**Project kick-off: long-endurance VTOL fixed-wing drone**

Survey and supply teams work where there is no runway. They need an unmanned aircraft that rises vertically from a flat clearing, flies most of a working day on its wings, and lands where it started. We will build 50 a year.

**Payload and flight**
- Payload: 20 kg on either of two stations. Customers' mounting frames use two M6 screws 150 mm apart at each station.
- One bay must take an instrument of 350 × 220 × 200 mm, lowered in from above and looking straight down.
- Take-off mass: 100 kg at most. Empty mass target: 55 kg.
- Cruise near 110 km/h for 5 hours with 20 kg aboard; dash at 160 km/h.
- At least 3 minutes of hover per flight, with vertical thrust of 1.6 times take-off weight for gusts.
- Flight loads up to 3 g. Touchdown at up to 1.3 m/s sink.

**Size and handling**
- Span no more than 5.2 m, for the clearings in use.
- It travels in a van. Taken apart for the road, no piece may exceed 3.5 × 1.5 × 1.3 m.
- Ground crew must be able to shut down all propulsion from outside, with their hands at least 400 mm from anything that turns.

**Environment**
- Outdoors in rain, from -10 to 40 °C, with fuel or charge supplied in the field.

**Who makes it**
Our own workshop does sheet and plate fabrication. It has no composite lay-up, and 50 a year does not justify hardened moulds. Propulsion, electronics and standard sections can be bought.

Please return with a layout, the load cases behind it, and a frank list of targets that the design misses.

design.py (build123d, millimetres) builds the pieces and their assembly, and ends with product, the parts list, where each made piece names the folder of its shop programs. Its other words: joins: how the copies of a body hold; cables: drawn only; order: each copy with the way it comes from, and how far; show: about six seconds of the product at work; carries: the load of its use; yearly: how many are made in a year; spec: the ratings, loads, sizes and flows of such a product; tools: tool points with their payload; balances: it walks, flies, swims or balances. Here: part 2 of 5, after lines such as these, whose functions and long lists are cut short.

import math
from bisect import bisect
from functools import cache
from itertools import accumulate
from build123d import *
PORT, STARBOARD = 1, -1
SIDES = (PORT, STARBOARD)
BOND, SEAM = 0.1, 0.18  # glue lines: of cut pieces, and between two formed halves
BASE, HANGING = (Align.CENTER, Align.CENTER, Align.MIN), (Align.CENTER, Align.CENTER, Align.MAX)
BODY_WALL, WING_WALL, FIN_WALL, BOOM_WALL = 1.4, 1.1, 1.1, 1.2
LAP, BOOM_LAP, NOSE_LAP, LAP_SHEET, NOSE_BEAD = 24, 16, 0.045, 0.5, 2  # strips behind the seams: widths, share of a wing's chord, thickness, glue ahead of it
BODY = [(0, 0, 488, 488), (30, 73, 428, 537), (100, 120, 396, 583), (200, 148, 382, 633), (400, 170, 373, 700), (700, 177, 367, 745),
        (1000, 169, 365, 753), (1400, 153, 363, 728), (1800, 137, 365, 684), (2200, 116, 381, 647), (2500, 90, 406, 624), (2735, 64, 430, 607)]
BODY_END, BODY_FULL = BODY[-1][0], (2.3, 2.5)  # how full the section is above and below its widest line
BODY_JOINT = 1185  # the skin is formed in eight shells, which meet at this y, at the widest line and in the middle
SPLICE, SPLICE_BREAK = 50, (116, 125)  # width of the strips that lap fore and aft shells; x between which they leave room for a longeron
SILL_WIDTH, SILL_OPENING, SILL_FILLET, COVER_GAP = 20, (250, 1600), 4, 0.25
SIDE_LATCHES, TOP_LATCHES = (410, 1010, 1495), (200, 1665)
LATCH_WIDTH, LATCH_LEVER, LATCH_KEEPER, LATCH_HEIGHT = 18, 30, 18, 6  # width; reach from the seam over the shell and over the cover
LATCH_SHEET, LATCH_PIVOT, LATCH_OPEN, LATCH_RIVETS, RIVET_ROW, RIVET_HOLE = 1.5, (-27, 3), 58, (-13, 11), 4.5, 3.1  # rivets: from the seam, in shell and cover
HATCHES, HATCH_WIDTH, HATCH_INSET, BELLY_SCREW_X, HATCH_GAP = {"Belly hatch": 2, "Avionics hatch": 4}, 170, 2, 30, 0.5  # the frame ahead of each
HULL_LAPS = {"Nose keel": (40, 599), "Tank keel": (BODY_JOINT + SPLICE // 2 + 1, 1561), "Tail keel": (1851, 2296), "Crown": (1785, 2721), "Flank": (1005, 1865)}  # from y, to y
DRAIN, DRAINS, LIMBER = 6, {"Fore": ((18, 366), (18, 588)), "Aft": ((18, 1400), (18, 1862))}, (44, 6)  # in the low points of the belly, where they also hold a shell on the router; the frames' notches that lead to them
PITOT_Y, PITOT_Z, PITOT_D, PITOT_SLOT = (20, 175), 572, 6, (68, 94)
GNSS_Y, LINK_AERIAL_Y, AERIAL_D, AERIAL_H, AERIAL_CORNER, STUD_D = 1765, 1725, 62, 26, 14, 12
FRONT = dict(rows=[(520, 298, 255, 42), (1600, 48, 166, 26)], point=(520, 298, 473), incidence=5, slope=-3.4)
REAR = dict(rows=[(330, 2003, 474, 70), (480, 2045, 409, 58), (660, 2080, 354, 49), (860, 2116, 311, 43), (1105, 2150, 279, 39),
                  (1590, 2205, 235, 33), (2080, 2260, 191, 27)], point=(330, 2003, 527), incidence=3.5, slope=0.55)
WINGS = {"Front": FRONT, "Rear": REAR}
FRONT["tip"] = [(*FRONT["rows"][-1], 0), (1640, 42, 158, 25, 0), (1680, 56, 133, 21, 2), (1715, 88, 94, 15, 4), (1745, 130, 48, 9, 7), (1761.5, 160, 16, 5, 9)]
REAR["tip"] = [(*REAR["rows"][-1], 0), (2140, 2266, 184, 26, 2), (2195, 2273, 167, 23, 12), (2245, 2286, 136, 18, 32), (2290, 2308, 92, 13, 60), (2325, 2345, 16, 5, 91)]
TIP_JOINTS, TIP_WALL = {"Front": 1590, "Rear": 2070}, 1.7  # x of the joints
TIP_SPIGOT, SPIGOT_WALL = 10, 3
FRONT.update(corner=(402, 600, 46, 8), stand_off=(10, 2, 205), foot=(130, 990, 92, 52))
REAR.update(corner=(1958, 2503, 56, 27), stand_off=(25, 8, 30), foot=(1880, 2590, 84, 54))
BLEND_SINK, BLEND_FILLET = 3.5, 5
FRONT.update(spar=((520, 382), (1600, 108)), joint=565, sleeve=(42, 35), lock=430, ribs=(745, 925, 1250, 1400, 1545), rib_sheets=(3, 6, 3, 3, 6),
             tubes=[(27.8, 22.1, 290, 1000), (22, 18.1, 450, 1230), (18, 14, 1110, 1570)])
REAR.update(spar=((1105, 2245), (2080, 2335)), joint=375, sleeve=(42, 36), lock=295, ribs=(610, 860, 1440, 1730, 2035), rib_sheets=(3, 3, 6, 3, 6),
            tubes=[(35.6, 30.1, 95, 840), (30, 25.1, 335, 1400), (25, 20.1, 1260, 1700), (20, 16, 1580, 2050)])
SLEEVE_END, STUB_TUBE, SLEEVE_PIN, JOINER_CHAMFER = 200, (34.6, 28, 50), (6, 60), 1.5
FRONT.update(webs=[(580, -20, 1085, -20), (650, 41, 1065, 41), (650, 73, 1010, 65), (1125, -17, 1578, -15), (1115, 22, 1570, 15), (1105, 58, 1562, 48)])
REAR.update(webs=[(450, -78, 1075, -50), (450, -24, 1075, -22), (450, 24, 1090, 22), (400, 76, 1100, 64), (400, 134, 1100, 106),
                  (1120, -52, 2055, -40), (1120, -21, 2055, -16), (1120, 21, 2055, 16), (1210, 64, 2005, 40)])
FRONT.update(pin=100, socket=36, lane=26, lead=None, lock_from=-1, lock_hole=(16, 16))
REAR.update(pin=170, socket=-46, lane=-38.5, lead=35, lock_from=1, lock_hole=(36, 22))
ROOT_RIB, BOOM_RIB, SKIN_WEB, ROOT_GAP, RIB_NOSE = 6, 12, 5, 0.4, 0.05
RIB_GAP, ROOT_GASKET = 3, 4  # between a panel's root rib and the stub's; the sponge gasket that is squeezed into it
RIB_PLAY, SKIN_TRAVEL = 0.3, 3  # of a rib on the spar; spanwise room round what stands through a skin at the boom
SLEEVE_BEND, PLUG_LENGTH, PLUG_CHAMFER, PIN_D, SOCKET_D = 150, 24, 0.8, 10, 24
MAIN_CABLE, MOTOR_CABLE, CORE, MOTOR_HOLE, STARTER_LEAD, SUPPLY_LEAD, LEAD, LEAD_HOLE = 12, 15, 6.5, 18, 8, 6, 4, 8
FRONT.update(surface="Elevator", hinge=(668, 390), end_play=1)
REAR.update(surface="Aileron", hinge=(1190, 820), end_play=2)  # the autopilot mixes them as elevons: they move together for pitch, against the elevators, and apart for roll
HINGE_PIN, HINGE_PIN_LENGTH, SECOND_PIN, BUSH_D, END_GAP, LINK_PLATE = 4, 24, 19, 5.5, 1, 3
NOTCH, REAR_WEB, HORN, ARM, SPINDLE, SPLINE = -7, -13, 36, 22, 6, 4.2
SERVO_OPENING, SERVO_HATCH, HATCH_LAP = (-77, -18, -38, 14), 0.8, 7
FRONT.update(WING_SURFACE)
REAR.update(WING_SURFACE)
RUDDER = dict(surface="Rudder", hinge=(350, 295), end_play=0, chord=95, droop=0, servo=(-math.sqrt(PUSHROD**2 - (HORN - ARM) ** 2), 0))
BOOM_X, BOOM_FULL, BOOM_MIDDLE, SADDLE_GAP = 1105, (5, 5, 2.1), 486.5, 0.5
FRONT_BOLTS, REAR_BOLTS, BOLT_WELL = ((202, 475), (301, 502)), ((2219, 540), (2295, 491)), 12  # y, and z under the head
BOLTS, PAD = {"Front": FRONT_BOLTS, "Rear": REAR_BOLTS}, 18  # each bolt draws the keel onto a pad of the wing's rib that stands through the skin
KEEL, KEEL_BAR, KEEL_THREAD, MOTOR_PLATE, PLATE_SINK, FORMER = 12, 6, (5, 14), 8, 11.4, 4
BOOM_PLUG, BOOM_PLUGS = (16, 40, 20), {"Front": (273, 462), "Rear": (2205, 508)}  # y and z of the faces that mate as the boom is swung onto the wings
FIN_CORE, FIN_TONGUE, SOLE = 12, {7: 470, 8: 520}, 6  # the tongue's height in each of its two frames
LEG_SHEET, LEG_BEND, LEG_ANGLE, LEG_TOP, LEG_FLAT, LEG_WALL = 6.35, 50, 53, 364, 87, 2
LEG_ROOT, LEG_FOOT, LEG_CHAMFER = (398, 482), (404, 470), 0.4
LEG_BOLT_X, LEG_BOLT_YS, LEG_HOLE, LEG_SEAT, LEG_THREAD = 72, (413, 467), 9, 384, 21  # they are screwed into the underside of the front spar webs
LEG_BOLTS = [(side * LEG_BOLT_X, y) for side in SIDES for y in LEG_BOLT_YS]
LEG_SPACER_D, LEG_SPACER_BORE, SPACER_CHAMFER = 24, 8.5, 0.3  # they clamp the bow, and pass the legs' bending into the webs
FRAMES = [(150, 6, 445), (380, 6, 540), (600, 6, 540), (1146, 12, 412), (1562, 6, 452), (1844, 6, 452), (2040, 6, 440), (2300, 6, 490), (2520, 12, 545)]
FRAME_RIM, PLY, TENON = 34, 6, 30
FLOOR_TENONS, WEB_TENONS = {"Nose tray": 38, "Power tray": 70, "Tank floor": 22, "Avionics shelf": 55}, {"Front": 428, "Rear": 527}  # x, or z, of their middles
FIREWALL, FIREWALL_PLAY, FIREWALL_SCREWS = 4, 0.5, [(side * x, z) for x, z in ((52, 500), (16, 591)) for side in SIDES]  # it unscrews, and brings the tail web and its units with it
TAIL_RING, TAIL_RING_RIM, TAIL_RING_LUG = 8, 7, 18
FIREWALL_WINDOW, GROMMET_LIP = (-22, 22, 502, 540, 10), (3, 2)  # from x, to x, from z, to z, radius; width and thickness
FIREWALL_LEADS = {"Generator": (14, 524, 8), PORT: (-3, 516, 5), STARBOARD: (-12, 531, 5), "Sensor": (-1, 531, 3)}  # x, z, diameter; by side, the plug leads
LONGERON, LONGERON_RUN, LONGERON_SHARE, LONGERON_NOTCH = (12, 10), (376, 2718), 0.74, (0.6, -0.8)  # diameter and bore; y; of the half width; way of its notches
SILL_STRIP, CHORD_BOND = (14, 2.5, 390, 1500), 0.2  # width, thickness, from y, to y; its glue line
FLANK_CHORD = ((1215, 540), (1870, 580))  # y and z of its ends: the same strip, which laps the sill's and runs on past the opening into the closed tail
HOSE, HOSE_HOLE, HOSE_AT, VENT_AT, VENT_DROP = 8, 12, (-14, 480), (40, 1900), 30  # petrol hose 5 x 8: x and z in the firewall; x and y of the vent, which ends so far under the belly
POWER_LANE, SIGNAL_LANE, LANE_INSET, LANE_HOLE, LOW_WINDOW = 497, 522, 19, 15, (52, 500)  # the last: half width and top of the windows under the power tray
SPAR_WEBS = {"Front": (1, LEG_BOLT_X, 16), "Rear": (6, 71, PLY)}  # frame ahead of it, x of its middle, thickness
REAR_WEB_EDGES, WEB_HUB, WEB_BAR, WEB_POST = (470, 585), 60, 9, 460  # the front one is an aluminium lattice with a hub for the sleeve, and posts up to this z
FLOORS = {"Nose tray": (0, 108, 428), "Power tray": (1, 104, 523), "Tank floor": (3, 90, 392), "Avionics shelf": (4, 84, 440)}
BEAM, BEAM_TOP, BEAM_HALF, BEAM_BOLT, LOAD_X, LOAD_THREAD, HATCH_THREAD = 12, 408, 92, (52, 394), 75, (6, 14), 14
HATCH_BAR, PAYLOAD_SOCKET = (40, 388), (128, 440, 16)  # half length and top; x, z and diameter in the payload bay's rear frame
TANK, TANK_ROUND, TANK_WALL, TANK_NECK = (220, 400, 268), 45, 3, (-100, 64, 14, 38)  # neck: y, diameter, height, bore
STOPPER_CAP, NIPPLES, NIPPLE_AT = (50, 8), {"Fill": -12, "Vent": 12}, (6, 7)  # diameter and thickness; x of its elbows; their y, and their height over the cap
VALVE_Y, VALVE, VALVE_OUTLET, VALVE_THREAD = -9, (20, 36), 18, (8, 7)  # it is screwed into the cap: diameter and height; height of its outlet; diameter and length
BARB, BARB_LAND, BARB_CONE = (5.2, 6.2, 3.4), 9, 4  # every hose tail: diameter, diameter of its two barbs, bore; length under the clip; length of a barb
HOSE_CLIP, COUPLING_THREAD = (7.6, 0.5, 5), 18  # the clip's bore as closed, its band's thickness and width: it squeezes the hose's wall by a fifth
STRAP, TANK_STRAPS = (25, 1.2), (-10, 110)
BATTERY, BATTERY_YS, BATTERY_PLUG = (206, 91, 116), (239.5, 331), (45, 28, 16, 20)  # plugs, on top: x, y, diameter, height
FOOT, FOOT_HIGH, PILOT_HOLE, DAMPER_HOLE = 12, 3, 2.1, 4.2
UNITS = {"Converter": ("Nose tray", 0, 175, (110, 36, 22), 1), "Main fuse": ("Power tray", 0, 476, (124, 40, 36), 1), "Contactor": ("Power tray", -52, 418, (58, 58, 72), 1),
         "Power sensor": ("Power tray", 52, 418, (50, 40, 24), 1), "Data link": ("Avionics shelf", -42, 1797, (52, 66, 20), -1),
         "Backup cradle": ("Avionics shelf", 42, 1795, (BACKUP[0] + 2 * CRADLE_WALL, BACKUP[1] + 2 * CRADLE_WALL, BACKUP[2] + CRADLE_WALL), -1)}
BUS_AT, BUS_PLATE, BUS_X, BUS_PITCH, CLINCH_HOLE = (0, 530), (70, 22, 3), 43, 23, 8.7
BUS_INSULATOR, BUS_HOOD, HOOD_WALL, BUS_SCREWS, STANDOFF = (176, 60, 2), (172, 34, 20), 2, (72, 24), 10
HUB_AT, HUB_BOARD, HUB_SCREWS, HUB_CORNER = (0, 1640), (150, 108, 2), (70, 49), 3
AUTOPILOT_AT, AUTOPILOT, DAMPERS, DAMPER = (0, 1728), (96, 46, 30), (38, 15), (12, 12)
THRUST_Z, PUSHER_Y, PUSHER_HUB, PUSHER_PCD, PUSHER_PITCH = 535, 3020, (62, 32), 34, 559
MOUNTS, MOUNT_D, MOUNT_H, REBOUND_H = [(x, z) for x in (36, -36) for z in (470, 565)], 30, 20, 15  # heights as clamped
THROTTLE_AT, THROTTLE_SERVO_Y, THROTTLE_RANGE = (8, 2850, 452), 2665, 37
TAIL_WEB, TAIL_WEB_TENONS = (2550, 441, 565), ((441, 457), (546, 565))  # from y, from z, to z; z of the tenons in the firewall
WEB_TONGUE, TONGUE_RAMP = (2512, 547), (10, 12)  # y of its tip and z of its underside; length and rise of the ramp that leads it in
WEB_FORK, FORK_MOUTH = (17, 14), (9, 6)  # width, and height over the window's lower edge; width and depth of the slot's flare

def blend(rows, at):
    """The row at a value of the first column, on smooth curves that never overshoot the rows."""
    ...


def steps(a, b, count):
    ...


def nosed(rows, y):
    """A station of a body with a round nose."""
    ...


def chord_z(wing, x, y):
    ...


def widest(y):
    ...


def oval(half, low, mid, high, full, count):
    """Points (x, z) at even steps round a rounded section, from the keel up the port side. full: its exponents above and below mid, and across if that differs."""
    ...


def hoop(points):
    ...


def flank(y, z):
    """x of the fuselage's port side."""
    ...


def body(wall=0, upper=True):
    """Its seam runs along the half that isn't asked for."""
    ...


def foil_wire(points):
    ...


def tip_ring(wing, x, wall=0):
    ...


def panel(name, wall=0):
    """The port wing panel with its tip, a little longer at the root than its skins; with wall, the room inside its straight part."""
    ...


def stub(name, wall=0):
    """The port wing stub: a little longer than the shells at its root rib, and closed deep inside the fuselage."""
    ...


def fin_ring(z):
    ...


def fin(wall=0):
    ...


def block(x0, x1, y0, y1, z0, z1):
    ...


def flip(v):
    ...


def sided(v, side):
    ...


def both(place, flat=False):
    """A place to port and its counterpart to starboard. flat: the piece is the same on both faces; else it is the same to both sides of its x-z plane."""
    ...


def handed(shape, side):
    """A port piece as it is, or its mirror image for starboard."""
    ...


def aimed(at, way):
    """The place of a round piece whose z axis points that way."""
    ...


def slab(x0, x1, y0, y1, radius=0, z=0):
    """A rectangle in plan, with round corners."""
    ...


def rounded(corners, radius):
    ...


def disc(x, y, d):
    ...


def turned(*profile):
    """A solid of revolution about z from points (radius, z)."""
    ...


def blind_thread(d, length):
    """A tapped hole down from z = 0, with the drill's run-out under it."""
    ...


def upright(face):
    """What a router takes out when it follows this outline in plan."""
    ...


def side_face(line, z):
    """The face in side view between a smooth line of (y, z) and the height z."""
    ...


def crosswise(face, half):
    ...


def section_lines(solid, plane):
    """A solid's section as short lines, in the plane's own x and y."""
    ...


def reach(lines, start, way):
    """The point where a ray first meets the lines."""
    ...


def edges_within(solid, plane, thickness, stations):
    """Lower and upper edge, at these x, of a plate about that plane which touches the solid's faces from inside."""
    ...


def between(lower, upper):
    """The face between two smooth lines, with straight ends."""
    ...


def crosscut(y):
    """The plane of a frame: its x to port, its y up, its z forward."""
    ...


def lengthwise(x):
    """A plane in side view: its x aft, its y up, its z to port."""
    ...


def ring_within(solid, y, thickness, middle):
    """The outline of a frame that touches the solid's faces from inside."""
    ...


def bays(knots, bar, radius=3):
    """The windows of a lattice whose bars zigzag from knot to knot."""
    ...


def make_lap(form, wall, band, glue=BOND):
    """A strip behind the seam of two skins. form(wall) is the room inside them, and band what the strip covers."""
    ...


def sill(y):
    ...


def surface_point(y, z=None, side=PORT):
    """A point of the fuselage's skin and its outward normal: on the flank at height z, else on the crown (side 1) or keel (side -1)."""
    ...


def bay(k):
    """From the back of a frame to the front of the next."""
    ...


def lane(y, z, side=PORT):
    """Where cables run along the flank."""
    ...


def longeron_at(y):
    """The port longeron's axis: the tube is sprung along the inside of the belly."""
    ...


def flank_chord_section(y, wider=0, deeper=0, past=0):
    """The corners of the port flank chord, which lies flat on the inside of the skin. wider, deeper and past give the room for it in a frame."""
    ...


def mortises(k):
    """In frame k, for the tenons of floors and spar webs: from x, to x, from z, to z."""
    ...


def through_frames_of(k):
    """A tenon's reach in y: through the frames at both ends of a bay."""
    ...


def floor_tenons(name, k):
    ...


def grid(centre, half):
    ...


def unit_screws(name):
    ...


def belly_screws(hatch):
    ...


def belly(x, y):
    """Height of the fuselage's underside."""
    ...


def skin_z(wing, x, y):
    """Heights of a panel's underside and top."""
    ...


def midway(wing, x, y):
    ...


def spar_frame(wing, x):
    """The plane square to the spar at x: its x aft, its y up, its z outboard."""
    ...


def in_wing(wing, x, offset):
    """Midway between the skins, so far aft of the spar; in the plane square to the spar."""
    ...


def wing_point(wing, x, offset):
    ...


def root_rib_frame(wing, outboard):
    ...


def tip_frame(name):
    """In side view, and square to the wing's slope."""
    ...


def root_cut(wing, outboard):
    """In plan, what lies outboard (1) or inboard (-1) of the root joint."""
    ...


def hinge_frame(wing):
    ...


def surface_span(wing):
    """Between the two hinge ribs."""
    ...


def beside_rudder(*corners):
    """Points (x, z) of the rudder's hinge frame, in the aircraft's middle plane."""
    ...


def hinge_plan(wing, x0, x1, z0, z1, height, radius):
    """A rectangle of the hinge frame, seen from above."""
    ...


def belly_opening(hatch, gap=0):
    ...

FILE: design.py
def belly_hatch_cuts(name):
    return [disc(x, y, 4.5) for x, y in belly_screws(name)] + [disc(0, LINK_AERIAL_Y, STUD_D + 1)] * (name == "Avionics hatch")


def make_belly_hatch(name):
    with BuildPart() as hatch:
        add(Solid.extrude(belly_opening(name, HATCH_GAP), (0, 0, 420)))
        add(body(0, False), mode=Mode.INTERSECT)
        add([body(BODY_WALL, False), *map(upright, belly_hatch_cuts(name))], mode=Mode.SUBTRACT)
    return hatch.part


def make_hull_lap(name, side=PORT):
    start, end = HULL_LAPS[name]
    if name == "Flank":
        edges = ([(y, widest(y) + s * LAP / 2) for y in steps(start, end, 20)] for s in (-1, 1))
        band = Solid.extrude(lengthwise(0) * between(*edges), (300, 0, 0))
    else:
        band = block(-LAP / 2, LAP / 2, start, end, *((560, 900) if name == "Crown" else (0, 460)))
    return handed(make_lap(lambda wall: body(wall, name == "Crown"), BODY_WALL, band), side)


def make_splice(where, side=PORT):
    """Laps the fore and the aft shells by half its width each: across the belly, from a longeron to the flank's lap, or from there to the sill."""
    ys = steps(BODY_JOINT - SPLICE / 2, BODY_JOINT + SPLICE / 2, 2)
    if where == "Belly":
        band = block(-SPLICE_BREAK[0], SPLICE_BREAK[0], ys[0], ys[-1], 0, widest(BODY_JOINT))
    else:
        low, high = ([(y, 300) for y in ys], [(y, widest(y) - LAP / 2 - 1) for y in ys]) if where == "lower" else ([(y, widest(y) + LAP / 2 + 1) for y in ys], [(y, sill(y) - 7) for y in ys])
        band = Solid.extrude(lengthwise(SPLICE_BREAK[1]) * between(low, high), (100, 0, 0))
    return handed(make_lap(lambda wall: body(wall, where == "upper"), BODY_WALL, band), side)


@cache
def latch_places():
    """On the cover's seam; x points from the shell to the cover."""
    places = []
    for y, way in zip(TOP_LATCHES, (1, -1)):
        seam = min(steps(y - 15, y + 15, 120), key=lambda at: abs(sill(at) - nosed(BODY, at)[2]))
        at, normal = surface_point(seam)
        places.append(Plane(at, x_dir=Vector(0, normal.Z, -normal.Y) * way, z_dir=normal).location)
    for y in SIDE_LATCHES:
        at, normal = surface_point(y, sill(y))
        up = Vector(0, 1, sill(y + 0.5) - sill(y - 0.5)).cross(normal)
        places += both(Plane(at, x_dir=up * math.copysign(1, up.Z), z_dir=normal))
    return places


@cache
def latch_seats(on_cover):
    """Flat on the skin, between the two rivets of each latch (0) or keeper (1)."""
    seats = []
    for seam in map(Plane, latch_places()):
        start = seam.from_local_coords((LATCH_RIVETS[on_cover], 0, -20))
        at, normal = max(body().find_intersection_points(Axis(start, seam.z_dir)), key=lambda hit: hit[0].dot(seam.z_dir))
        seats.append(Plane(at, x_dir=seam.y_dir.cross(normal), z_dir=normal).location)
    return seats


def rivet_places(on_cover, lift=0):
    return [seat * Pos(0, s * RIVET_ROW, lift) for seat in latch_seats(on_cover) for s in SIDES]


def lever_dips():
    """How far each lever turns past level to lie on its keeper, since the skin is curved."""
    pivot, under = Vector(LATCH_PIVOT[0] - LATCH_RIVETS[0], 0, LATCH_PIVOT[1]), LATCH_HEIGHT - 1
    edges = [(seat.inverse() * keeper * Pos(LATCH_KEEPER - LATCH_RIVETS[1], 0, under - BOND)).position - pivot for seat, keeper in zip(latch_seats(0), latch_seats(1))]
    return [math.degrees(math.asin((under - BOND - pivot.Z) / edge.length) - math.atan2(edge.Z, edge.X)) for edge in edges]


def lever_places():
    """On the pivots."""
    return [seat * Pos(LATCH_PIVOT[0] - LATCH_RIVETS[0], 0, LATCH_PIVOT[1]) * Rot(0, dip, 0) for seat, dip in zip(latch_seats(0), lever_dips())]


def make_hatch_latch():
    """The base, about its rivets; its over-centre spring lies inside the pivot."""
    x, half = LATCH_PIVOT[0] - LATCH_RIVETS[0], LATCH_WIDTH / 2 - LATCH_SHEET
    with BuildPart() as latch:
        with BuildSketch():
            add(slab(x - 4.5, -LATCH_RIVETS[0] - 5, -half, half, 1))
            with GridLocations(1, 2 * RIVET_ROW, 1, 2):
                Circle(RIVET_HOLE / 2, mode=Mode.SUBTRACT)
        extrude(amount=LATCH_SHEET)
        with Locations(aimed((x, 0, LATCH_PIVOT[1]), (0, 1, 0))):
            Cylinder(1.8, 2 * half)
            Cylinder(1, LATCH_WIDTH)
    return latch.part


def make_latch_lever():
    """About its pivot. Its lip draws the keeper toward the seam, and its cheeks locate the cover."""
    tail, lip, top = -LATCH_LEVER - LATCH_PIVOT[0], LATCH_KEEPER - LATCH_PIVOT[0] + 0.3, LATCH_HEIGHT - LATCH_PIVOT[1]
    with BuildPart() as lever:
        with BuildSketch(Plane.XZ):
            Polygon((tail, top), (tail, top - 1), (-1.9, -0.6), (0, -2), (lip + 2, -2), (lip + 6, top - 1), (lip + 6, top), align=None)
            Circle(2)
            Circle(1.05, mode=Mode.SUBTRACT)
        extrude(amount=LATCH_WIDTH / 2, both=True)
        chamfer(lever.faces().sort_by(Axis.Z)[-1].edges(), 0.6)
        add(block(tail, lip, 1.2 - LATCH_WIDTH / 2, LATCH_WIDTH / 2 - 1.2, -3, top - 1), mode=Mode.SUBTRACT)
    return lever.part


def make_latch_keeper():
    """About its rivets."""
    end, half = LATCH_KEEPER - LATCH_RIVETS[1], LATCH_WIDTH / 2 - LATCH_SHEET
    with BuildPart() as keeper:
        with BuildSketch():
            add(slab(-6, end, -half, half))
            with GridLocations(1, 2 * RIVET_ROW, 1, 2):
                Circle(RIVET_HOLE / 2, mode=Mode.SUBTRACT)
        extrude(amount=LATCH_SHEET)
        add(block(end - 2, end, -half, half, 0, LATCH_HEIGHT - 1 - BOND))
    return keeper.part


def frame_notches(k):
    """For the strips behind the seams and the flank chords, and for water on its way to a drain."""
    y, thickness, _ = FRAMES[k]
    stations, depth = (y, y + thickness), BODY_WALL + LAP_SHEET + 0.8
    crosses = lambda lap: HULL_LAPS[lap][0] < y < HULL_LAPS[lap][1]
    notches = [slab(-LIMBER[0] / 2, LIMBER[0] / 2, 300, max(belly(0, at) for at in stations) + BODY_WALL + LIMBER[1], 3)] * (k < 2 or k > 5)
    if k == 2:  # relief at the crease where the front root's blend leaves the flank
        z = widest(y) + FRONT["foot"][2] - BLEND_SINK
        notches += [disc(side * flank(y, z), z, 8) for side in SIDES]
    if crosses("Crown"):
        notches.append(slab(-LAP / 2 - 1, LAP / 2 + 1, min(nosed(BODY, at)[2] for at in stations) - depth - 0.8, 900))
    if FLANK_CHORD[0][0] < y < FLANK_CHORD[1][0]:
        notches += [rounded([(side * p.X, p.Z) for p in flank_chord_section(y + thickness, 1.5, BOND, 5)], 0) for side in SIDES]
    if crosses("Flank"):
        low, high = widest(y) - LAP / 2 - 1, widest(y + thickness) + LAP / 2 + 1
        notches += [slab(side * (min(flank(at, z) for at in stations for z in (low, high)) - depth), side * 300, low, high) for side in SIDES]
    return notches


def web_fork(floor):
    """Stands on the lower edge of the last frame's window."""
    (width, height), (mouth, flare), x = WEB_FORK, FORK_MOUTH, THROTTLE_AT[0] - LINK_PLATE / 2
    top, slot = floor + height, LINK_PLATE / 2 + BOND
    prong = [(slot, WEB_TONGUE[1] - 1), (slot, top - flare), (mouth / 2, top), (width / 2, top), (width / 2, floor - 1)]
    return rounded([(x + side * u, z) for side in SIDES for u, z in prong[::side]], 0)


def make_frame(k):
    y, thickness, floor = FRAMES[k]
    half, keel, crown = nosed(BODY, y + thickness / 2)
    rim = FRAME_RIM if k < 7 else 24
    with BuildPart() as frame:
        with BuildSketch(crosscut(y)):
            add(ring_within(body(BODY_WALL + BOND * PLY / thickness), y, thickness, (keel + crown) / 2))  # the skin's taper widens a thick frame's glue line
            if SILL_OPENING[0] < y < SILL_OPENING[1]:  # open under the cover
                top = min(sill(y), sill(y + thickness)) - BOND - (BODY_WALL + CHORD_BOND + SILL_STRIP[1] if SILL_STRIP[2] < y < SILL_STRIP[3] else 1.25 * BODY_WALL)
                add([slab(-300, 300, top, 900), *(disc(side * flank(y, top), top, 10) for side in SIDES)], mode=Mode.SUBTRACT)
                add(slab(rim - flank(y, SIGNAL_LANE), flank(y, SIGNAL_LANE) - rim, floor, 900, 20 if floor > POWER_LANE else 70), mode=Mode.SUBTRACT)
            else:
                top, wide = PITOT_Z - 14 if k == 0 else crown - rim, SPAR_WEBS["Rear"][1] - 11 if k in (6, 7) else half / 2 if k == 8 else half - rim - 2
                add(Face(hoop([Vector(p) for p in oval(wide, floor, (floor + top) / 2, top, (2.3, 3), 24)])), mode=Mode.SUBTRACT)
            if k in (1, 2):
                add(slab(-LOW_WINDOW[0], LOW_WINDOW[0], 420 if k == 2 else 452, LOW_WINDOW[1], 8), mode=Mode.SUBTRACT)
            for face in (*(slab(*mortise) for mortise in mortises(k)), *frame_notches(k)):
                add(face, mode=Mode.SUBTRACT)
            if k in FIN_TONGUE:  # housing for the fin's tongue
                add(slab(-FIN_CORE / 2 - BOND, FIN_CORE / 2 + BOND, 300, FIN_TONGUE[k]), mode=Mode.SUBTRACT)
            for side in SIDES:
                if LONGERON_RUN[0] < y < LONGERON_RUN[1]:
                    p, way = longeron_at(y + thickness / 2), Vector(side * LONGERON_NOTCH[0], LONGERON_NOTCH[1])
                    SlotCenterPoint(Vector(side * p.X, p.Z) + way * 15, (side * p.X, p.Z), LONGERON[0] + 1.2 + 0.8 * (k == 8), mode=Mode.SUBTRACT)
                for z, d in [(SIGNAL_LANE, LANE_HOLE)] * (0 < k < 5) + [(POWER_LANE, MOTOR_HOLE)] * (2 < k < 6):
                    add(disc(lane(y, z, side).X, z, d), mode=Mode.SUBTRACT)
                if k in (2, 3):
                    add(disc(side * BEAM_BOLT[0], BEAM_BOLT[1], 6.6), mode=Mode.SUBTRACT)
                if k == 8:  # ways for the throttle's and the rudder's leads and the fuel hose
                    add(disc(side * half / 2, 490, 44), mode=Mode.SUBTRACT)
            if k == 0:
                add(disc(0, PITOT_Z, PITOT_D + 0.2), mode=Mode.SUBTRACT)
            if k == 3:
                add(disc(*PAYLOAD_SOCKET[:2], PAYLOAD_SOCKET[2] + 2 * BOND), mode=Mode.SUBTRACT)
            if k == 8:
                add(web_fork(floor))
        extrude(amount=-thickness)
    return frame.part


def make_firewall():
    y = BODY_END - FIREWALL
    with BuildPart() as wall:
        with BuildSketch(crosscut(y)):
            add(ring_within(body(BODY_WALL + FIREWALL_PLAY), y, FIREWALL, THRUST_Z - 15))
            with Locations(*MOUNTS):
                Circle(CLINCH_HOLE / 2, mode=Mode.SUBTRACT)
            with Locations(*FIREWALL_SCREWS):
                Circle(2.75, mode=Mode.SUBTRACT)
            for low, high in TAIL_WEB_TENONS:
                add(slab(THROTTLE_AT[0] - LINK_PLATE - BOND, THROTTLE_AT[0] + BOND, low - BOND, high + BOND), mode=Mode.SUBTRACT)
            add(slab(*FIREWALL_WINDOW), mode=Mode.SUBTRACT)  # leads
            add(disc(*HOSE_AT, HOSE_HOLE), mode=Mode.SUBTRACT)
            add(slab(THROTTLE_AT[0] + 0.5, THROTTLE_AT[0] + 13.5, 462, 484, 6), mode=Mode.SUBTRACT)  # throttle rod
        extrude(amount=-FIREWALL)
    return wall.part


def make_tail_ring():
    """Bonded in the tail; the firewall is screwed to its lugs."""
    y = BODY_END - FIREWALL - TAIL_RING
    with BuildPart() as ring:
        with BuildSketch(crosscut(y)):
            add(ring_within(body(BODY_WALL + BOND), y, TAIL_RING, THRUST_Z - 15))
            with BuildSketch(mode=Mode.SUBTRACT):
                add(ring_within(body(BODY_WALL + TAIL_RING_RIM), y, TAIL_RING, THRUST_Z - 15))
                with Locations(*FIREWALL_SCREWS):
                    Circle(TAIL_RING_LUG / 2, mode=Mode.SUBTRACT)
            with Locations(*FIREWALL_SCREWS):
                Circle(2.5, mode=Mode.SUBTRACT)
        extrude(amount=-TAIL_RING)
    return ring.part


def make_longeron(side):
    path = Edge.make_spline([sided(longeron_at(y), side) for y in steps(*LONGERON_RUN, 36)])
    with BuildPart() as tube:
        with BuildSketch(Plane(path @ 0, z_dir=path % 0)):
            Circle(LONGERON[0] / 2)
            Circle(LONGERON[1] / 2, mode=Mode.SUBTRACT)
        sweep(path=path, is_frenet=True)
    return tube.part


def make_sill_strip(side):
    """Bonded under the sill, it closes the open fuselage's load path against the longerons."""
    (width, thickness, start, end), sections = SILL_STRIP, []
    for y in steps(start, end, 30):
        down = Vector(0, sill(y + 0.5) - sill(y - 0.5), -1).normalized()
        inner = Vector(flank(y, sill(y)) - SILL_WIDTH + 0.5, y, sill(y)) + down * (BODY_WALL + CHORD_BOND)
        sections.append(rounded([sided(inner + (x, 0, 0) + down * z, side) for x, z in ((0, 0), (width, 0), (width, thickness), (0, thickness))], 0))
    with BuildPart() as strip:
        loft(sections)
    return strip.part


def make_flank_chord(side):
    """Bonded to the skin and into two frames, it takes the sill strip's load over and carries it past the end of the opening."""
    with BuildPart() as chord:
        loft([rounded([sided(p, side) for p in flank_chord_section(y)], 0) for y in steps(FLANK_CHORD[0][0], FLANK_CHORD[1][0], 12)])
    return chord.part


def make_firewall_grommet():
    with BuildPart() as grommet:
        for y, lip, thickness in ((BODY_END - FIREWALL + 1, -BOND / 2, FIREWALL - 1), (BODY_END, *GROMMET_LIP)):
            with BuildSketch(crosscut(y)):
                add(slab(*FIREWALL_WINDOW))
                offset(amount=lip)
                add([disc(*lead) for lead in FIREWALL_LEADS.values()], mode=Mode.SUBTRACT)
            extrude(amount=-thickness)
    return grommet.part


def make_hose_grommet():
    """Its rim lies on z = 0."""
    with BuildPart() as grommet:
        add(turned((HOSE / 2, 2), (HOSE_HOLE / 2 + 2, 2), (HOSE_HOLE / 2 + 2, 0), (HOSE_HOLE / 2, 0), (HOSE_HOLE / 2, -7), (HOSE_HOLE / 2 - 1, -9), (HOSE / 2, -9)))
    return grommet.part


def floor_pilots(name):
    """Pilot holes of the screws that hold equipment on a floor."""
    holes = [p for unit, spec in UNITS.items() if spec[0] == name for p in unit_screws(unit)]
    return holes + {"Power tray": grid(BUS_AT, BUS_SCREWS), "Avionics shelf": grid(HUB_AT, HUB_SCREWS)}.get(name, [])

def make_floor(name):
    k, half, z = FLOORS[name]
    front, back = bay(k)
    middle = (front + back) / 2
    with BuildPart() as floor:
        with BuildSketch(Plane.XY.offset(z)):
            for face in (slab(-half, half, front, back, 2), *floor_tenons(name, k)):
                add(face)
            for x, y in floor_pilots(name):
                add(disc(x, y, PILOT_HOLE), mode=Mode.SUBTRACT)
            if name == "Nose tray":
                with Locations(*((s * half, y) for s in SIDES for y in BATTERY_YS)):  # notches for the straps
                    RectangleRounded(2 * half - BATTERY[0] - 1, STRAP[0] + 4, 1.5, mode=Mode.SUBTRACT)
                with Locations((0, sum(BATTERY_YS) / 2)):
                    RectangleRounded(60, 120, 20, mode=Mode.SUBTRACT)
            if name == "Tank floor":
                with Locations(*((0, middle + y) for y in (-110, 50))):
                    RectangleRounded(110, 84, 20, mode=Mode.SUBTRACT)
                with Locations(*((s * BEAM_BOLT[0], front) for s in SIDES)):  # room for the load beam's nuts
                    RectangleRounded(20, 36, 4, mode=Mode.SUBTRACT)
            if name == "Avionics shelf":
                with Locations(*grid(AUTOPILOT_AT, DAMPERS)):
                    Circle(DAMPER_HOLE / 2, mode=Mode.SUBTRACT)
        extrude(amount=PLY)
    return floor.part


def slanted_hole(wing, x, thickness, d):
    """The slot that lets a tube on the spar's axis through a plate in side view."""
    frame = spar_frame(wing, x)
    way, at = frame.z_dir, frame.origin
    lean = math.hypot(way.Y, way.Z) / way.X
    outline = Wire.make_ellipse(d / 2 / way.X + thickness / 2 * lean + 0.05, d / 2 + 0.15)
    return Pos(at.Y, at.Z) * Rot(0, 0, math.degrees(math.atan2(way.Z, way.Y))) * Face(outline)


def make_rear_spar_web():
    (k, x, thickness), (low, high) = SPAR_WEBS["Rear"], REAR_WEB_EDGES
    front, back = bay(k)
    with BuildPart() as web:
        with BuildSketch():
            add(slab(front, back, low, high, 2))
            add(slab(*through_frames_of(k), WEB_TENONS["Rear"] - TENON / 2, WEB_TENONS["Rear"] + TENON / 2))
            add(slanted_hole(REAR, x, thickness, REAR["sleeve"][0]), mode=Mode.SUBTRACT)
            add(slab(back - 95, back - 25, low + 22, high - 22, 20), mode=Mode.SUBTRACT)
        extrude(amount=thickness / 2, both=True)
    return web.part


def sleeve_pin_place(side=PORT):
    """Level through the middle of the front sleeve, where bending puts no stress on it; z points aft, from the pin's front end."""
    return aimed(sided(spar_frame(FRONT, SPAR_WEBS["Front"][1]).origin - (0, SLEEVE_PIN[1] / 2, 0), side), (0, 1, 0))


@cache
def port_spar_web():
    """Joins the front sleeve and the legs to two frames."""
    k, x, thickness = SPAR_WEBS["Front"]
    (front, back), spar, tenon = bay(k), spar_frame(FRONT, x), WEB_TENONS["Front"]
    hub, knee = (spar.origin.Y, spar.origin.Z - WEB_HUB / 4), LEG_BOLT_YS[1]
    knots = [(front + WEB_BAR / 2, LEG_SEAT + WEB_BAR), hub, (knee, LEG_SEAT + WEB_BAR), (back - WEB_BAR / 2, tenon - TENON / 2)]
    with BuildPart() as web:
        with BuildSketch(lengthwise(x)):
            add(rounded([(front, LEG_SEAT), (knee + 12, LEG_SEAT), (back, knots[3][1] - WEB_BAR / 2), (back, knots[3][1] + WEB_BAR / 2), (hub[0], hub[1] + WEB_BAR), (front, LEG_SEAT + 1.5 * WEB_BAR)], 0))
            add(bays(knots[:3], WEB_BAR) + bays(knots[1:], WEB_BAR), mode=Mode.SUBTRACT)
            add([slab(y - 11, y + 11, LEG_SEAT, LEG_SEAT + LEG_THREAD + 9, 4 * (y == knee)) for y in LEG_BOLT_YS])
            add([slab(front, front + WEB_BAR, LEG_SEAT, WEB_POST), slab(back - WEB_BAR, back, knots[3][1], WEB_POST), slab(front, LEG_BOLT_YS[0], LEG_SEAT, LEG_SEAT + LEG_THREAD + 9)])
            add([slab(y0, y1, tenon - TENON / 2, tenon + TENON / 2) for y0, y1 in zip(through_frames_of(k), bay(k))])
            with Locations((spar.origin.Y, spar.origin.Z)):
                RectangleRounded(WEB_HUB, WEB_HUB, 22)
        extrude(amount=thickness / 2, both=True)
        with Locations(spar):
            Cylinder(FRONT["sleeve"][0] / 2 + BOND, 60, mode=Mode.SUBTRACT)
        with Locations(sleeve_pin_place()):
            Cylinder((SLEEVE_PIN[0] + BOND) / 2, SLEEVE_PIN[1], align=BASE, mode=Mode.SUBTRACT)
        with Locations(*(aimed((x, y, LEG_SEAT), (0, 0, -1)) for y in LEG_BOLT_YS)):
            add(blind_thread(8, LEG_THREAD), mode=Mode.SUBTRACT)
    return web.part


def make_front_spar_web(side):
    return handed(port_spar_web(), side)


def sleeve_path(wing):
    """Starboard end, the two ends of the bend, port end; and the apex."""
    apex, way = spar_frame(wing, 0), spar_frame(wing, 0).z_dir
    end = spar_frame(wing, SLEEVE_END).origin if wing is FRONT else spar_frame(wing, wing["joint"]).origin - way * 0.5
    tangent = apex.origin + way * (SLEEVE_BEND * math.hypot(way.Y, way.Z) / way.X)
    return flip(end), flip(tangent), tangent, end, apex.origin


def lock_place(wing, lift):
    """On the axis of the screw that locks a joiner; z points at its head."""
    frame = spar_frame(wing, wing["lock"])
    way = frame.y_dir * wing["lock_from"]
    return Plane(frame.origin + way * lift, x_dir=frame.z_dir, z_dir=way)


def make_sleeve(name):
    wing = WINGS[name]
    start, bend_in, bend_out, end, _ = sleeve_path(wing)
    path = Wire([Edge.make_line(start, bend_in), Edge.make_tangent_arc(bend_in, bend_in - start, bend_out), Edge.make_line(bend_out, end)])
    with BuildPart() as sleeve:
        with BuildSketch(Plane(start, z_dir=bend_in - start)):
            Circle(wing["sleeve"][0] / 2)
            Circle(wing["sleeve"][1] / 2, mode=Mode.SUBTRACT)
        sweep(path=path)
        if wing is FRONT:
            with Locations(*map(sleeve_pin_place, SIDES)):
                Cylinder((SLEEVE_PIN[0] + BOND) / 2, SLEEVE_PIN[1], align=BASE, mode=Mode.SUBTRACT)
        else:
            with Locations(*both(lock_place(wing, 0))):
                Cylinder(3.3, 30, align=BASE, mode=Mode.SUBTRACT)
    return sleeve.part


def stub_tube_length():
    """It ends against the stub's rib."""
    return (root_rib_frame(FRONT, -1).origin - spar_frame(FRONT, STUB_TUBE[2]).origin).length - ROOT_RIB / 2 - BOND


def make_stub_tube(side):
    d, bore, start = STUB_TUBE
    with BuildPart() as tube:
        with BuildSketch(spar_frame(FRONT, start)):
            Circle(d / 2)
            Circle(bore / 2, mode=Mode.SUBTRACT)
        extrude(amount=stub_tube_length())
        chamfer(tube.faces().sort_by(Axis.X)[-1].inner_wires()[0].edges(), 1)
        with Locations(sleeve_pin_place()):
            Cylinder((SLEEVE_PIN[0] + BOND) / 2, SLEEVE_PIN[1], align=BASE, mode=Mode.SUBTRACT)
        with Locations(lock_place(FRONT, 0)):
            Cylinder(3.3, 30, align=BASE, mode=Mode.SUBTRACT)
    return handed(tube.part, side)


def beam_y(k, hatch="Belly hatch"):
    front, back = bay(HATCHES[hatch])
    return (front, back - BEAM)[k]


def make_belly_beam(k, hatch, half, top):
    """Lies across the belly at one end of a hatch, and takes its screws."""
    y, xs = beam_y(k, hatch), steps(-half, half, 16)
    with BuildPart() as beam:
        with BuildSketch(crosscut(y)):
            add(between(edges_within(body(BODY_WALL + BOND), crosscut(y + BEAM / 2), BEAM, xs)[0], [(x, top) for x in xs]))
        extrude(amount=-BEAM)
        with Locations(*(aimed((x, at, belly(x, at)), (0, 0, -1)) for x, at in belly_screws(hatch)[2 * k:2 * k + 2])):
            add(blind_thread(4, HATCH_THREAD), mode=Mode.SUBTRACT)
    return beam.part


def make_hatch_bar(k):
    return make_belly_beam(k, "Avionics hatch", *HATCH_BAR)


def make_load_beam(k):
    """Carries 20 kg of payload on two M6 threads. The load is lowered in through the cover's opening."""
    y = beam_y(k) + BEAM / 2
    with BuildPart() as beam:
        add(make_belly_beam(k, "Belly hatch", BEAM_HALF, BEAM_TOP))
        with Locations(*(aimed((s * BEAM_BOLT[0], y, BEAM_BOLT[1]), (0, 1, 0)) for s in SIDES)):
            Cylinder(3.3, BEAM, mode=Mode.SUBTRACT)
        with Locations(*((s * LOAD_X, y, BEAM_TOP) for s in SIDES)):
            add(blind_thread(*LOAD_THREAD), mode=Mode.SUBTRACT)
    return beam.part


# ---- legs and fin
def leg_frame():
    """Where the port leg leaves its bend, on the sheet's middle: x down the leg, y aft. And the leg's length."""
    radius, a = LEG_BEND + LEG_SHEET / 2, math.radians(LEG_ANGLE)
    at = Vector(LEG_FLAT + radius * math.sin(a), 0, LEG_TOP - LEG_SHEET / 2 - radius * (1 - math.cos(a)))
    length = (at.Z - (LEG_SHEET / 2 + LEG_WALL) * math.cos(a)) / math.sin(a) - LEG_WALL
    return Plane(at, x_dir=(math.cos(a), 0, -math.sin(a)), z_dir=(math.sin(a), 0, math.cos(a))), length


def make_leg_bow():
    """Its cut edges are broken on a belt."""
    frame, length = leg_frame()

    def section(plane, ys):
        with BuildSketch(plane) as strip:
            with Locations((sum(ys) / 2, 0)):
                Rectangle(ys[1] - ys[0], LEG_SHEET)
            chamfer(strip.vertices(), LEG_CHAMFER)
        return strip.sketch.face()

    middle, knee = Plane((0, 0, LEG_TOP - LEG_SHEET / 2), x_dir=AFT, z_dir=(1, 0, 0)), Plane(frame.origin, x_dir=AFT, z_dir=frame.x_dir)
    top, bend, root, foot = section(middle, LEG_ROOT), section(middle.offset(LEG_FLAT), LEG_ROOT), section(knee, LEG_ROOT), section(knee.offset(length), LEG_FOOT)
    with BuildPart() as bow:
        extrude(top, LEG_FLAT)
        revolve(bend, Axis((LEG_FLAT, 0, LEG_TOP - LEG_SHEET - LEG_BEND), (0, 1, 0)), LEG_ANGLE)
        loft([root, foot], ruled=True)
        mirror(about=Plane.YZ)
        with Locations(*((x, y, LEG_TOP) for x, y in LEG_BOLTS)):
            Hole(LEG_HOLE / 2, LEG_SHEET)
    return bow.part


def make_foot_shoe():
    with BuildPart() as shoe:
        with BuildSketch():
            add(slab(-10, LEG_WALL, -LEG_SHEET / 2 - LEG_WALL, LEG_SHEET / 2 + LEG_WALL, 0.5))
            add(slab(-11, 0, -LEG_SHEET / 2 - 0.05, LEG_SHEET / 2 + 0.05), mode=Mode.SUBTRACT)
        extrude(amount=(LEG_FOOT[1] - LEG_FOOT[0]) / 2, both=True)
    return shoe.part


def make_spacer(d, bore, length):
    with BuildPart() as spacer:
        Cylinder(d / 2, length, align=BASE)
        chamfer(spacer.edges().filter_by(GeomType.CIRCLE), SPACER_CHAMFER)
        Hole(bore / 2)
    return spacer.part


def make_leg_spacer():
    return make_spacer(LEG_SPACER_D, LEG_SPACER_BORE, LEG_SEAT - LEG_TOP)


def fin_root():
    """In side view, what lies above the fin's root."""
    return side_face([(y, nosed(BODY, y)[1] - 0.3) for y in steps(2000, BODY_END + 20, 12)], 500)


def fin_cuts(side):
    """What is routed out of a fin skin, in side view: the rudder's notch, and to starboard the servo's opening."""
    windows = [(NOTCH, RUDDER["chord"] + 40, 0, surface_span(RUDDER), 3.2)] + [(*SERVO_OPENING, 5)] * (side == STARBOARD)
    return [rounded(beside_rudder((x0, z0), (x1, z0), (x1, z1), (x0, z1)), radius) for x0, x1, z0, z1, radius in windows]


def make_fin_skin(side):
    with BuildPart() as skin:
        add(fin())
        add(block(side * SEAM / 2, side * 50, 1900, 2900, SOLE, 500), mode=Mode.INTERSECT)
        add([*(crosswise(face, 60) for face in (fin_root(), *fin_cuts(side))), fin(FIN_WALL)], mode=Mode.SUBTRACT)
    return skin.part


def make_fin_core():
    lines = section_lines(fin(FIN_WALL + SEAM), lengthwise(FIN_CORE / 2))
    heights, (front, back) = steps(SOLE, 365, 30), through_frames_of(7)
    nose, tail = [reach(lines, (0, z), (1, 0)) for z in heights], [reach(lines, (4000, z), (-1, 0)) for z in heights]
    root = [(y, nosed(BODY, y)[1] - 1) for y in (tail[-1][0] - 30, back, front, nose[-1][0])]
    with BuildPart() as core:
        with BuildSketch(lengthwise(0)):
            with BuildLine():
                Spline(*nose)
                Line(nose[0], tail[0])
                Spline(*tail)
                Polyline(tail[-1], root[0], root[1], (back, FIN_TONGUE[8]), (back - 30, FIN_TONGUE[8]), (back - 110, 420), (front + 50, 420),
                         (front + 20, FIN_TONGUE[7]), (front, FIN_TONGUE[7]), root[2], root[3], nose[-1])
            make_face()
            for y, z, d in ((2370, 335, 70), (2470, 285, 70), (2565, 180, 70), (2625, 85, 44)):
                add(disc(y, z, d), mode=Mode.SUBTRACT)
            x0, _, _, z1 = SERVO_OPENING  # room for the rudder and its servo; the lower hinge rib stands on the ledge
            ledge = surface_span(RUDDER) + LINK_PLATE + BOND
            bay_ = [(p.Y, p.Z) for p in beside_rudder((x0, -8), (x0, z1), (NOTCH - 4, z1), (NOTCH - 4, ledge), (200, ledge))]
            add(rounded([*bay_, (bay_[-1][0], 440), (bay_[0][0], 440)], 0), mode=Mode.SUBTRACT)
        extrude(amount=FIN_CORE / 2, both=True)
    return core.part


def make_fin_sole():
    with BuildPart() as sole:
        extrude(Face(foil_wire([Vector(p.X, p.Y) for p in fin_ring(SOLE)])), SOLE, dir=(0, 0, 1))
    return sole.part


# ---- fuel
def tank_form(wall=0):
    """About the middle of its underside."""
    (w, l, h), (y, d, neck, _) = TANK, TANK_NECK
    shape = block(wall - w / 2, w / 2 - wall, wall - l / 2, l / 2 - wall, wall, h - wall)
    shape = shape.fillet(TANK_ROUND - wall, shape.edges()).fuse(Solid.make_cylinder(d / 2 - wall, neck + 20, Plane((0, y, h - wall - 20))))
    rings = shape.edges().filter_by(lambda e: e.geom_type == GeomType.CIRCLE and abs(e.radius - d / 2 + wall) < 0.01).sort_by(Axis.Z)
    shape = shape.fillet(7 - wall, [rings[-1]])
    return shape.fillet(4 + wall, shape.edges().filter_by(lambda e: (e.center() - rings[0].center()).length < 0.01))


def make_tank():
    with BuildPart() as tank:
        add(tank_form())
        add(tank_form(TANK_WALL), mode=Mode.SUBTRACT)
        with Locations((0, TANK_NECK[0], TANK[2] + TANK_NECK[2])):
            Hole(TANK_NECK[3] / 2, 10)
    return tank.part


def hose_tail():
    """Along z from its shoulder: a land for the clip, then two barbs that the hose is stretched over."""
    (d, barb, bore), ends = BARB, [BARB_LAND + k * BARB_CONE for k in range(3)]
    return turned((bore / 2, 0), (d / 2, 0), *((r, z) for z in ends[:2] for r in (d / 2, barb / 2)), (d / 2 - 0.4, ends[2]), (bore / 2, ends[2]))


def tank_tails():
    """On the stopper, pointing aft."""
    tails = {name: (x, NIPPLE_AT[0] + HOSE / 2, STOPPER_CAP[1] + NIPPLE_AT[1]) for name, x in NIPPLES.items()}
    return {name: aimed(at, (0, 1, 0)) for name, at in {**tails, "Feed": (0, VALVE_Y + VALVE[0] / 2, STOPPER_CAP[1] + VALVE_OUTLET)}.items()}


def make_tank_stopper():
    """It stays in the tank: a screw in its cap swells the rubber behind the neck."""
    neck = TANK_NECK[3] / 2
    with BuildPart() as stopper:
        add(turned((0, 0), (neck + 0.75, 0), (neck + 0.75, -TANK_WALL - 1), (neck + 2, -TANK_WALL - 2.5), (neck - 1, -16), (0, -16)))
        with Locations((0, VALVE_Y, 0)):  # pickup, with its weighted filter
            Cylinder(3, TANK[2] - 4, align=HANGING)
            with Locations((0, 0, 4 - TANK[2])):
                Cylinder(8, 24)
        with Locations((-12, 4, 0)):  # level sender
            Cylinder(3, TANK[2], align=HANGING)
    return stopper.part


def make_stopper_cap():
    d, thickness = STOPPER_CAP
    with BuildPart() as cap:
        Cylinder(d / 2, thickness, align=BASE)
        with Locations((0, 14, thickness)):  # the screw
            Cylinder(4.5, 3, align=BASE)
        with Locations((0, VALVE_Y, thickness)):
            Hole(VALVE_THREAD[0] / 2)
        for name, x in NIPPLES.items():  # elbows
            with Locations((x, NIPPLE_AT[0], thickness)):
                Box(HOSE, HOSE, NIPPLE_AT[1] + HOSE / 2, align=BASE)
            add(tank_tails()[name] * hose_tail())
    return cap.part


def make_fuel_valve():
    """It stands on the stopper, above the petrol, so that no hose lies ahead of it and it breaks the siphon when it shuts."""
    d, height = VALVE
    with BuildPart() as valve:
        Cylinder(d / 2, height, align=BASE)
        chamfer(valve.edges().sort_by(Axis.Z)[-1], 1.5)
        add(block(-HOSE / 2 - 1, HOSE / 2 + 1, 0, d / 2, VALVE_OUTLET - HOSE / 2 - 1, VALVE_OUTLET + HOSE / 2 + 1))
        add(aimed((0, d / 2, VALVE_OUTLET), (0, 1, 0)) * hose_tail())
        Cylinder(VALVE_THREAD[0] / 2, VALVE_THREAD[1], align=HANGING)
    return valve.part


def make_fuel_coupling():
    """Shuts by itself when the pump's probe is drawn out."""
    with BuildPart() as coupling:
        add(turned((3, 3), (8, 3), (9, 2), (9, 0), (STUD_D / 2, 0), (STUD_D / 2, -COUPLING_THREAD), (0, -COUPLING_THREAD), (0, -4), (3, -4)))
        add(aimed((0, 0, -COUPLING_THREAD), (0, 0, -1)) * hose_tail())
    return coupling.part


def make_hose_clip():
    """As closed, with its pinched ear toward x."""
    bore, band, width = HOSE_CLIP
    with BuildPart() as clip:
        with BuildSketch():
            Circle(bore / 2 + band)
            add([slab(bore / 2 - 1, bore / 2 + 2, -0.8, 0.8), slab(bore / 2 + 1.5, bore / 2 + 3, -2.5, 2.5, 0.7)])
            Circle(bore / 2, mode=Mode.SUBTRACT)
        extrude(amount=width / 2, both=True)
    return clip.part


def make_strap(outline, buckle_z):
    """A webbing strap round an outline in the frames' plane, with its buckle on top."""
    with BuildPart() as strap:
        with BuildSketch(Plane.XZ):
            add(Face(outline.outer_wire().offset_2d(STRAP[1])))
            add(outline, mode=Mode.SUBTRACT)
        extrude(amount=STRAP[0] / 2, both=True)
        add(block(-18, 18, -STRAP[0] / 2 - 2, STRAP[0] / 2 + 2, buckle_z + STRAP[1] / 2, buckle_z + 7))
    return strap.part


def make_tank_strap():
    w, h, half = TANK[0] / 2, TANK[2], FLOORS["Tank floor"][1]
    outline = Face(Wire.make_polygon([(-half, -PLY), (half, -PLY), (w, 25), (w, h), (-w, h), (-w, 25)]))
    return make_strap(outline.fillet_2d(TANK_ROUND, outline.vertices().sort_by(Axis.Y)[-2:]), h)


def make_battery_strap():
    return make_strap(slab(-(BATTERY[0] + 1) / 2, (BATTERY[0] + 1) / 2, -PLY, BATTERY[2]), BATTERY[2])


# ================================================================ wings
def chord_side(wing, lift, upper):
    """All that lies above or below the plane where a port wing's skins meet."""
    y = wing["point"][1]
    plane = rounded([(x, at, chord_z(wing, x, at) + lift) for x, at in ((0, y - 400), (2400, y - 400), (2400, y + 700), (0, y + 700))], 0)
    return Solid.extrude(plane, (0, 0, 300 if upper else -300))


def boom_openings(name):
    """Round the pads of the boom's rib; one of them also takes in the socket."""
    y, openings = BOOM_PLUGS[name][0], []
    for at, _ in BOLTS[name]:
        x, start, end = BOOM_X - KEEL / 2, at - PAD / 2, at + PAD / 2
        if abs(at - y) < BOOM_PLUG[1]:
            x, start = x - BOOM_PLUG[0], y - BOOM_PLUG[1] / 2
        openings.append(slab(x - SKIN_TRAVEL, BOOM_X + KEEL / 2 + SKIN_TRAVEL, start - 1.5, end + 1.5, 2))
    return openings


def skin_cuts(name, upper):
    """What is routed out of a port wing skin, in plan."""
    wing = WINGS[name]
    cuts = [root_cut(wing, -1), hinge_plan(wing, NOTCH, 90, 0, surface_span(wing), 8 if upper else -8, 2)]
    if not upper:
        cuts.append(hinge_plan(wing, *SERVO_OPENING, -12, 5))
    if upper == (name == "Front"):
        cuts += boom_openings(name)
    if name == "Rear" and upper:
        y, head = REAR_BOLTS[0][0], CAP_HEADS[6][0] / 2
        cuts.append(slab(BOOM_X - head - SKIN_TRAVEL, BOOM_X + head + SKIN_TRAVEL, y - head - 0.5, y + head + 0.5, head))
    return cuts


@cache
def port_skin(name, upper):
    with BuildPart() as skin:
        add(panel(name))
        add(block(0, TIP_JOINTS[name] - BOND, 0, 2600, 0, 900), mode=Mode.INTERSECT)
        add(chord_side(WINGS[name], BOND * (1 if upper else -1), upper), mode=Mode.INTERSECT)
        add([upright(face) for face in skin_cuts(name, upper)], mode=Mode.SUBTRACT)
        add(panel(name, WING_WALL), mode=Mode.SUBTRACT)
    return skin.part


def make_wing_skin(name, upper, side):
    return handed(port_skin(name, upper), side)


@cache
def port_nose_lap(name):
    """Of the skins' own plastic, so that it grows with them. It is folded into the leading edge, behind a bead of glue, and the two skins are bonded onto it."""
    wing, start, end = WINGS[name], WINGS[name]["joint"] + 25, TIP_JOINTS[name] - TIP_SPIGOT - 2
    line = lambda share, aft, past=0: [Vector(x, nose + share * chord + aft) for x in steps(start - past, end + past, 24) for nose, chord, _ in [blend(wing["rows"], x)]]
    room = lambda wall: panel(name, wall) & upright(between(line(0, wall + NOSE_BEAD, 5), line(0.2, 0, 5)))
    return make_lap(room, WING_WALL, upright(between(line(0, -60), line(NOSE_LAP, 0))), SEAM)


def make_nose_lap(name, side):
    return handed(port_nose_lap(name), side)


@cache
def port_tip(name):
    wing, joint, frame = WINGS[name], TIP_JOINTS[name], tip_frame(name).offset(-TIP_SPIGOT / 2)
    nose, chord, _ = blend(wing["rows"], joint)
    outline = lambda end: rib_outline(inside(name), frame, TIP_SPIGOT, nose + 1.4 * RIB_NOSE * chord, nose + end * chord)
    with BuildPart() as tip:
        add(panel(name))
        add(block(joint + BOND, 2400, 0, 2600, 0, 900), mode=Mode.INTERSECT)
        add(Solid.make_loft([foil_wire(tip_ring(wing, x, TIP_WALL)) for x in steps(joint + SPIGOT_WALL, wing["tip"][-1][0] - TIP_WALL, 48)]), mode=Mode.SUBTRACT)
        with BuildSketch(frame.offset(-TIP_SPIGOT / 2)):
            add(outline(0.85))
        extrude(amount=TIP_SPIGOT + SPIGOT_WALL / 2)
        with BuildSketch(frame.offset(-TIP_SPIGOT / 2)):  # the powder leaves through it
            add(outline(0.7))
            offset(amount=-SPIGOT_WALL)
        extrude(amount=TIP_SPIGOT + 2 * SPIGOT_WALL, mode=Mode.SUBTRACT)
    return tip.part


def make_tip(name, side):
    return handed(port_tip(name), side)


def inside(name):
    """The room that ribs fill."""
    return panel(name, WING_WALL + BOND)


def tube_d(wing, x):
    """Diameter of the spar at x."""
    return next(d for d, _, start, end in wing["tubes"] if start < x < end)


def chord_span(wing, frame):
    """Leading and trailing edge along a frame's x."""
    ends = []
    for share in (0, 1):
        u = 0
        for _ in range(6):
            p = frame.from_local_coords((u, 0))
            nose, chord, _ = blend(wing["rows"], p.X)
            u += (nose + share * chord - p.Y) / frame.x_dir.Y
        ends.append(u)
    return ends


def rib_outline(room, frame, thickness, start, end):
    return between(*edges_within(room, frame, thickness, [start + (end - start) * t**1.5 for t in steps(0, 1, 16)]))


def skin_web_frame(wing, k):
    """x outboard along the web, y up. And the web's length."""
    x0, aft0, x1, aft1 = wing["webs"][k]
    a, b = spar_frame(wing, x0).from_local_coords((aft0, 0)), spar_frame(wing, x1).from_local_coords((aft1, 0))
    return Plane(a, x_dir=b - a, z_dir=(b - a).cross(spar_frame(wing, 0).y_dir)), (b - a).length


def crossing(wing, k, x):
    """Where web k is halved into the rib at x: along the web, aft of the spar, height. None if they don't meet."""
    x0, aft0, x1, aft1 = wing["webs"][k]
    share = (x - x0) / (x1 - x0)
    return (share * skin_web_frame(wing, k)[1], *in_wing(wing, x, aft0 + share * (aft1 - aft0))) if 0 < share < 1 else None


def make_skin_web(name, k):
    wing = WINGS[name]
    frame, length = skin_web_frame(wing, k)
    with BuildPart() as web:
        with BuildSketch():
            add(between(*edges_within(inside(name), frame, SKIN_WEB, steps(0, length, 14))))
            for x, sheet in zip(wing["ribs"], wing["rib_sheets"]):
                if halving := crossing(wing, k, x):
                    along, _, height = halving
                    add(slab(along - sheet / 2 - 2 * BOND, along + sheet / 2 + 2 * BOND, -60, height + 2 * BOND), mode=Mode.SUBTRACT)
        extrude(amount=SKIN_WEB / 2, both=True)
    return web.part


def make_rib(name, k):
    wing = WINGS[name]
    x, sheet = wing["ribs"][k], wing["rib_sheets"][k]
    frame, hinge = spar_frame(wing, x), hinge_frame(wing)
    nose, tail = chord_span(wing, frame)
    start, end = nose + RIB_NOSE * (tail - nose), tail - 0.08 * (tail - nose)
    if -15 < (along := hinge.to_local_coords(frame.from_local_coords((0.7 * tail, 0))).Z) < surface_span(wing) + 15:  # it ends at the rear web
        end = frame.to_local_coords(hinge.from_local_coords((REAR_WEB, 0, along))).X - 1.3
    with BuildPart() as rib:
        with BuildSketch():
            add(rib_outline(inside(name), frame, sheet, start, end))
            Circle((tube_d(wing, x) + RIB_PLAY) / 2, mode=Mode.SUBTRACT)
            if x < BOOM_X:
                add(disc(*in_wing(wing, x, wing["lane"]), MOTOR_HOLE), mode=Mode.SUBTRACT)
                if wing["lead"]:
                    add(disc(*in_wing(wing, x, wing["lead"]), LEAD_HOLE), mode=Mode.SUBTRACT)
            for _, aft, height in filter(None, (crossing(wing, web, x) for web in range(len(wing["webs"])))):
                add(slab(aft - SKIN_WEB / 2 - 2 * BOND, aft + SKIN_WEB / 2 + 2 * BOND, height, 60), mode=Mode.SUBTRACT)
        extrude(amount=sheet / 2, both=True)
    return rib.part


def make_root_rib(name, outboard):
    """The panel's root rib (1), or the one in the fuselage's stub (-1)."""
    wing = WINGS[name]
    frame = root_rib_frame(wing, outboard)
    nose, tail = chord_span(wing, frame)
    room = inside(name) if outboard > 0 else stub(name, BODY_WALL + BOND)
    with BuildPart() as rib:
        with BuildSketch():
            add(rib_outline(room, frame, ROOT_RIB, nose + 0.03 * (tail - nose), tail - 0.06 * (tail - nose)))
            Circle((wing["tubes"][0][0] if outboard > 0 else wing["sleeve"][0] if wing is REAR else STUB_TUBE[1] + 2) / 2 + BOND, mode=Mode.SUBTRACT)
            add(disc(*in_wing(wing, wing["joint"], wing["pin"]), PIN_D + (0.1 if outboard > 0 else 0.3)), mode=Mode.SUBTRACT)
            add(disc(*in_wing(wing, wing["joint"], wing["socket"]), SOCKET_D + 2 * BOND), mode=Mode.SUBTRACT)
        extrude(amount=ROOT_RIB / 2, both=True)
    return rib.part


def root_gasket_frame(wing):
    """It lies on the stub's rib."""
    return spar_frame(wing, wing["joint"]).offset((ROOT_GASKET - RIB_GAP) / 2)


def make_root_gasket(name):
    """Keeps the rain that enters at the root's seam off the connector and out of the hull."""
    wing, frame = WINGS[name], root_gasket_frame(WINGS[name])
    nose, tail = chord_span(wing, frame)
    with BuildPart() as gasket:
        with BuildSketch():
            add(rib_outline(stub(name, BODY_WALL + BOND), frame, 2 * ROOT_GASKET, nose + 0.03 * (tail - nose), tail - 0.06 * (tail - nose)))
            Circle((wing["sleeve"][0] if wing is REAR else STUB_TUBE[1]) / 2 + 2 * BOND, mode=Mode.SUBTRACT)
            add([disc(*in_wing(wing, wing["joint"], wing[at]), d + 4 * BOND) for at, d in (("pin", PIN_D), ("socket", SOCKET_D))], mode=Mode.SUBTRACT)
        extrude(amount=ROOT_GASKET / 2, both=True)
    return gasket.part


def pad_z(name):
    """Where a keel is drawn onto a wing's rib, metal on metal: on two pads at one level, just beyond the skin."""
    on_top = name == "Front"
    heights = [skin_z(WINGS[name], BOOM_X + side * KEEL / 2, at + y)[on_top] for at, _ in BOLTS[name] for side in SIDES for y in steps(-PAD / 2, PAD / 2, 2)]
    return round(max(heights) + 0.8) if on_top else round(min(heights) - 0.8)


def boom_rib_outline(name):
    wing = WINGS[name]
    start, end = (186, 322) if name == "Front" else (2185, 2320)
    outline = rib_outline(inside(name), lengthwise(BOOM_X), BOOM_RIB, start, end)
    outline += [slab(y - PAD / 2, y + PAD / 2, *sorted((midway(wing, BOOM_X, y).Z, pad_z(name)))) for y, _ in BOLTS[name]]
    if name == "Rear":
        y, seat = REAR_BOLTS[0]
        outline -= slab(start - 1, y + 6, seat, seat + 20)
        lead = wing_point(wing, BOOM_X, wing["lead"])
        outline -= disc(lead.Y, lead.Z, LEAD_HOLE)
    return outline


@cache
def port_boom_rib(name):
    wing = WINGS[name]
    with BuildPart() as rib:
        with BuildSketch(lengthwise(BOOM_X)):
            add(boom_rib_outline(name))
        extrude(amount=BOOM_RIB / 2, both=True)
        with Locations(spar_frame(wing, BOOM_X)):
            Cylinder(tube_d(wing, BOOM_X) / 2 + BOND / 2, 40, mode=Mode.SUBTRACT)
        for k, (y, z) in enumerate(BOLTS[name]):  # tapped M6, but for the screw that comes from above the rear wing
            with Locations((BOOM_X, y, z)):
                Cylinder(3.3 if (name, k) == ("Rear", 0) else 3, 160, mode=Mode.SUBTRACT)
    return rib.part


def make_boom_rib(name, side):
    return handed(port_boom_rib(name), side)


def make_tube(d, bore, length):
    with BuildPart() as tube:
        Cylinder(d / 2, length, align=BASE)
        Hole(bore / 2)
    return tube.part


def tube_length(wing, k):
    return round((wing["tubes"][k][3] - wing["tubes"][k][2]) / spar_frame(wing, 0).z_dir.X)


def make_spar_tube(name, k):
    wing = WINGS[name]
    d, bore, start, _ = wing["tubes"][k]
    with BuildPart() as tube:
        add(make_tube(d, bore, tube_length(wing, k)))
        if k == 0:  # the joiner is ground to size, and has a lead-in and a hole for the lock screw
            chamfer(tube.faces().sort_by(Axis.Z)[0].outer_wire().edges(), JOINER_CHAMFER)
            with Locations(Location((0, 0, (wing["lock"] - start) / spar_frame(wing, 0).z_dir.X), (90, 0, 0))):
                Cylinder(3.3, 2 * d, mode=Mode.SUBTRACT)
    return tube.part

def make_joiner_plug(name):
    with BuildPart() as plug:
        Cylinder(WINGS[name]["tubes"][0][1] / 2 - BOND / 2, PLUG_LENGTH)
        chamfer(plug.edges().filter_by(GeomType.CIRCLE), PLUG_CHAMFER)
        Cylinder(3, 60, rotation=(90, 0, 0), mode=Mode.SUBTRACT)
    return plug.part
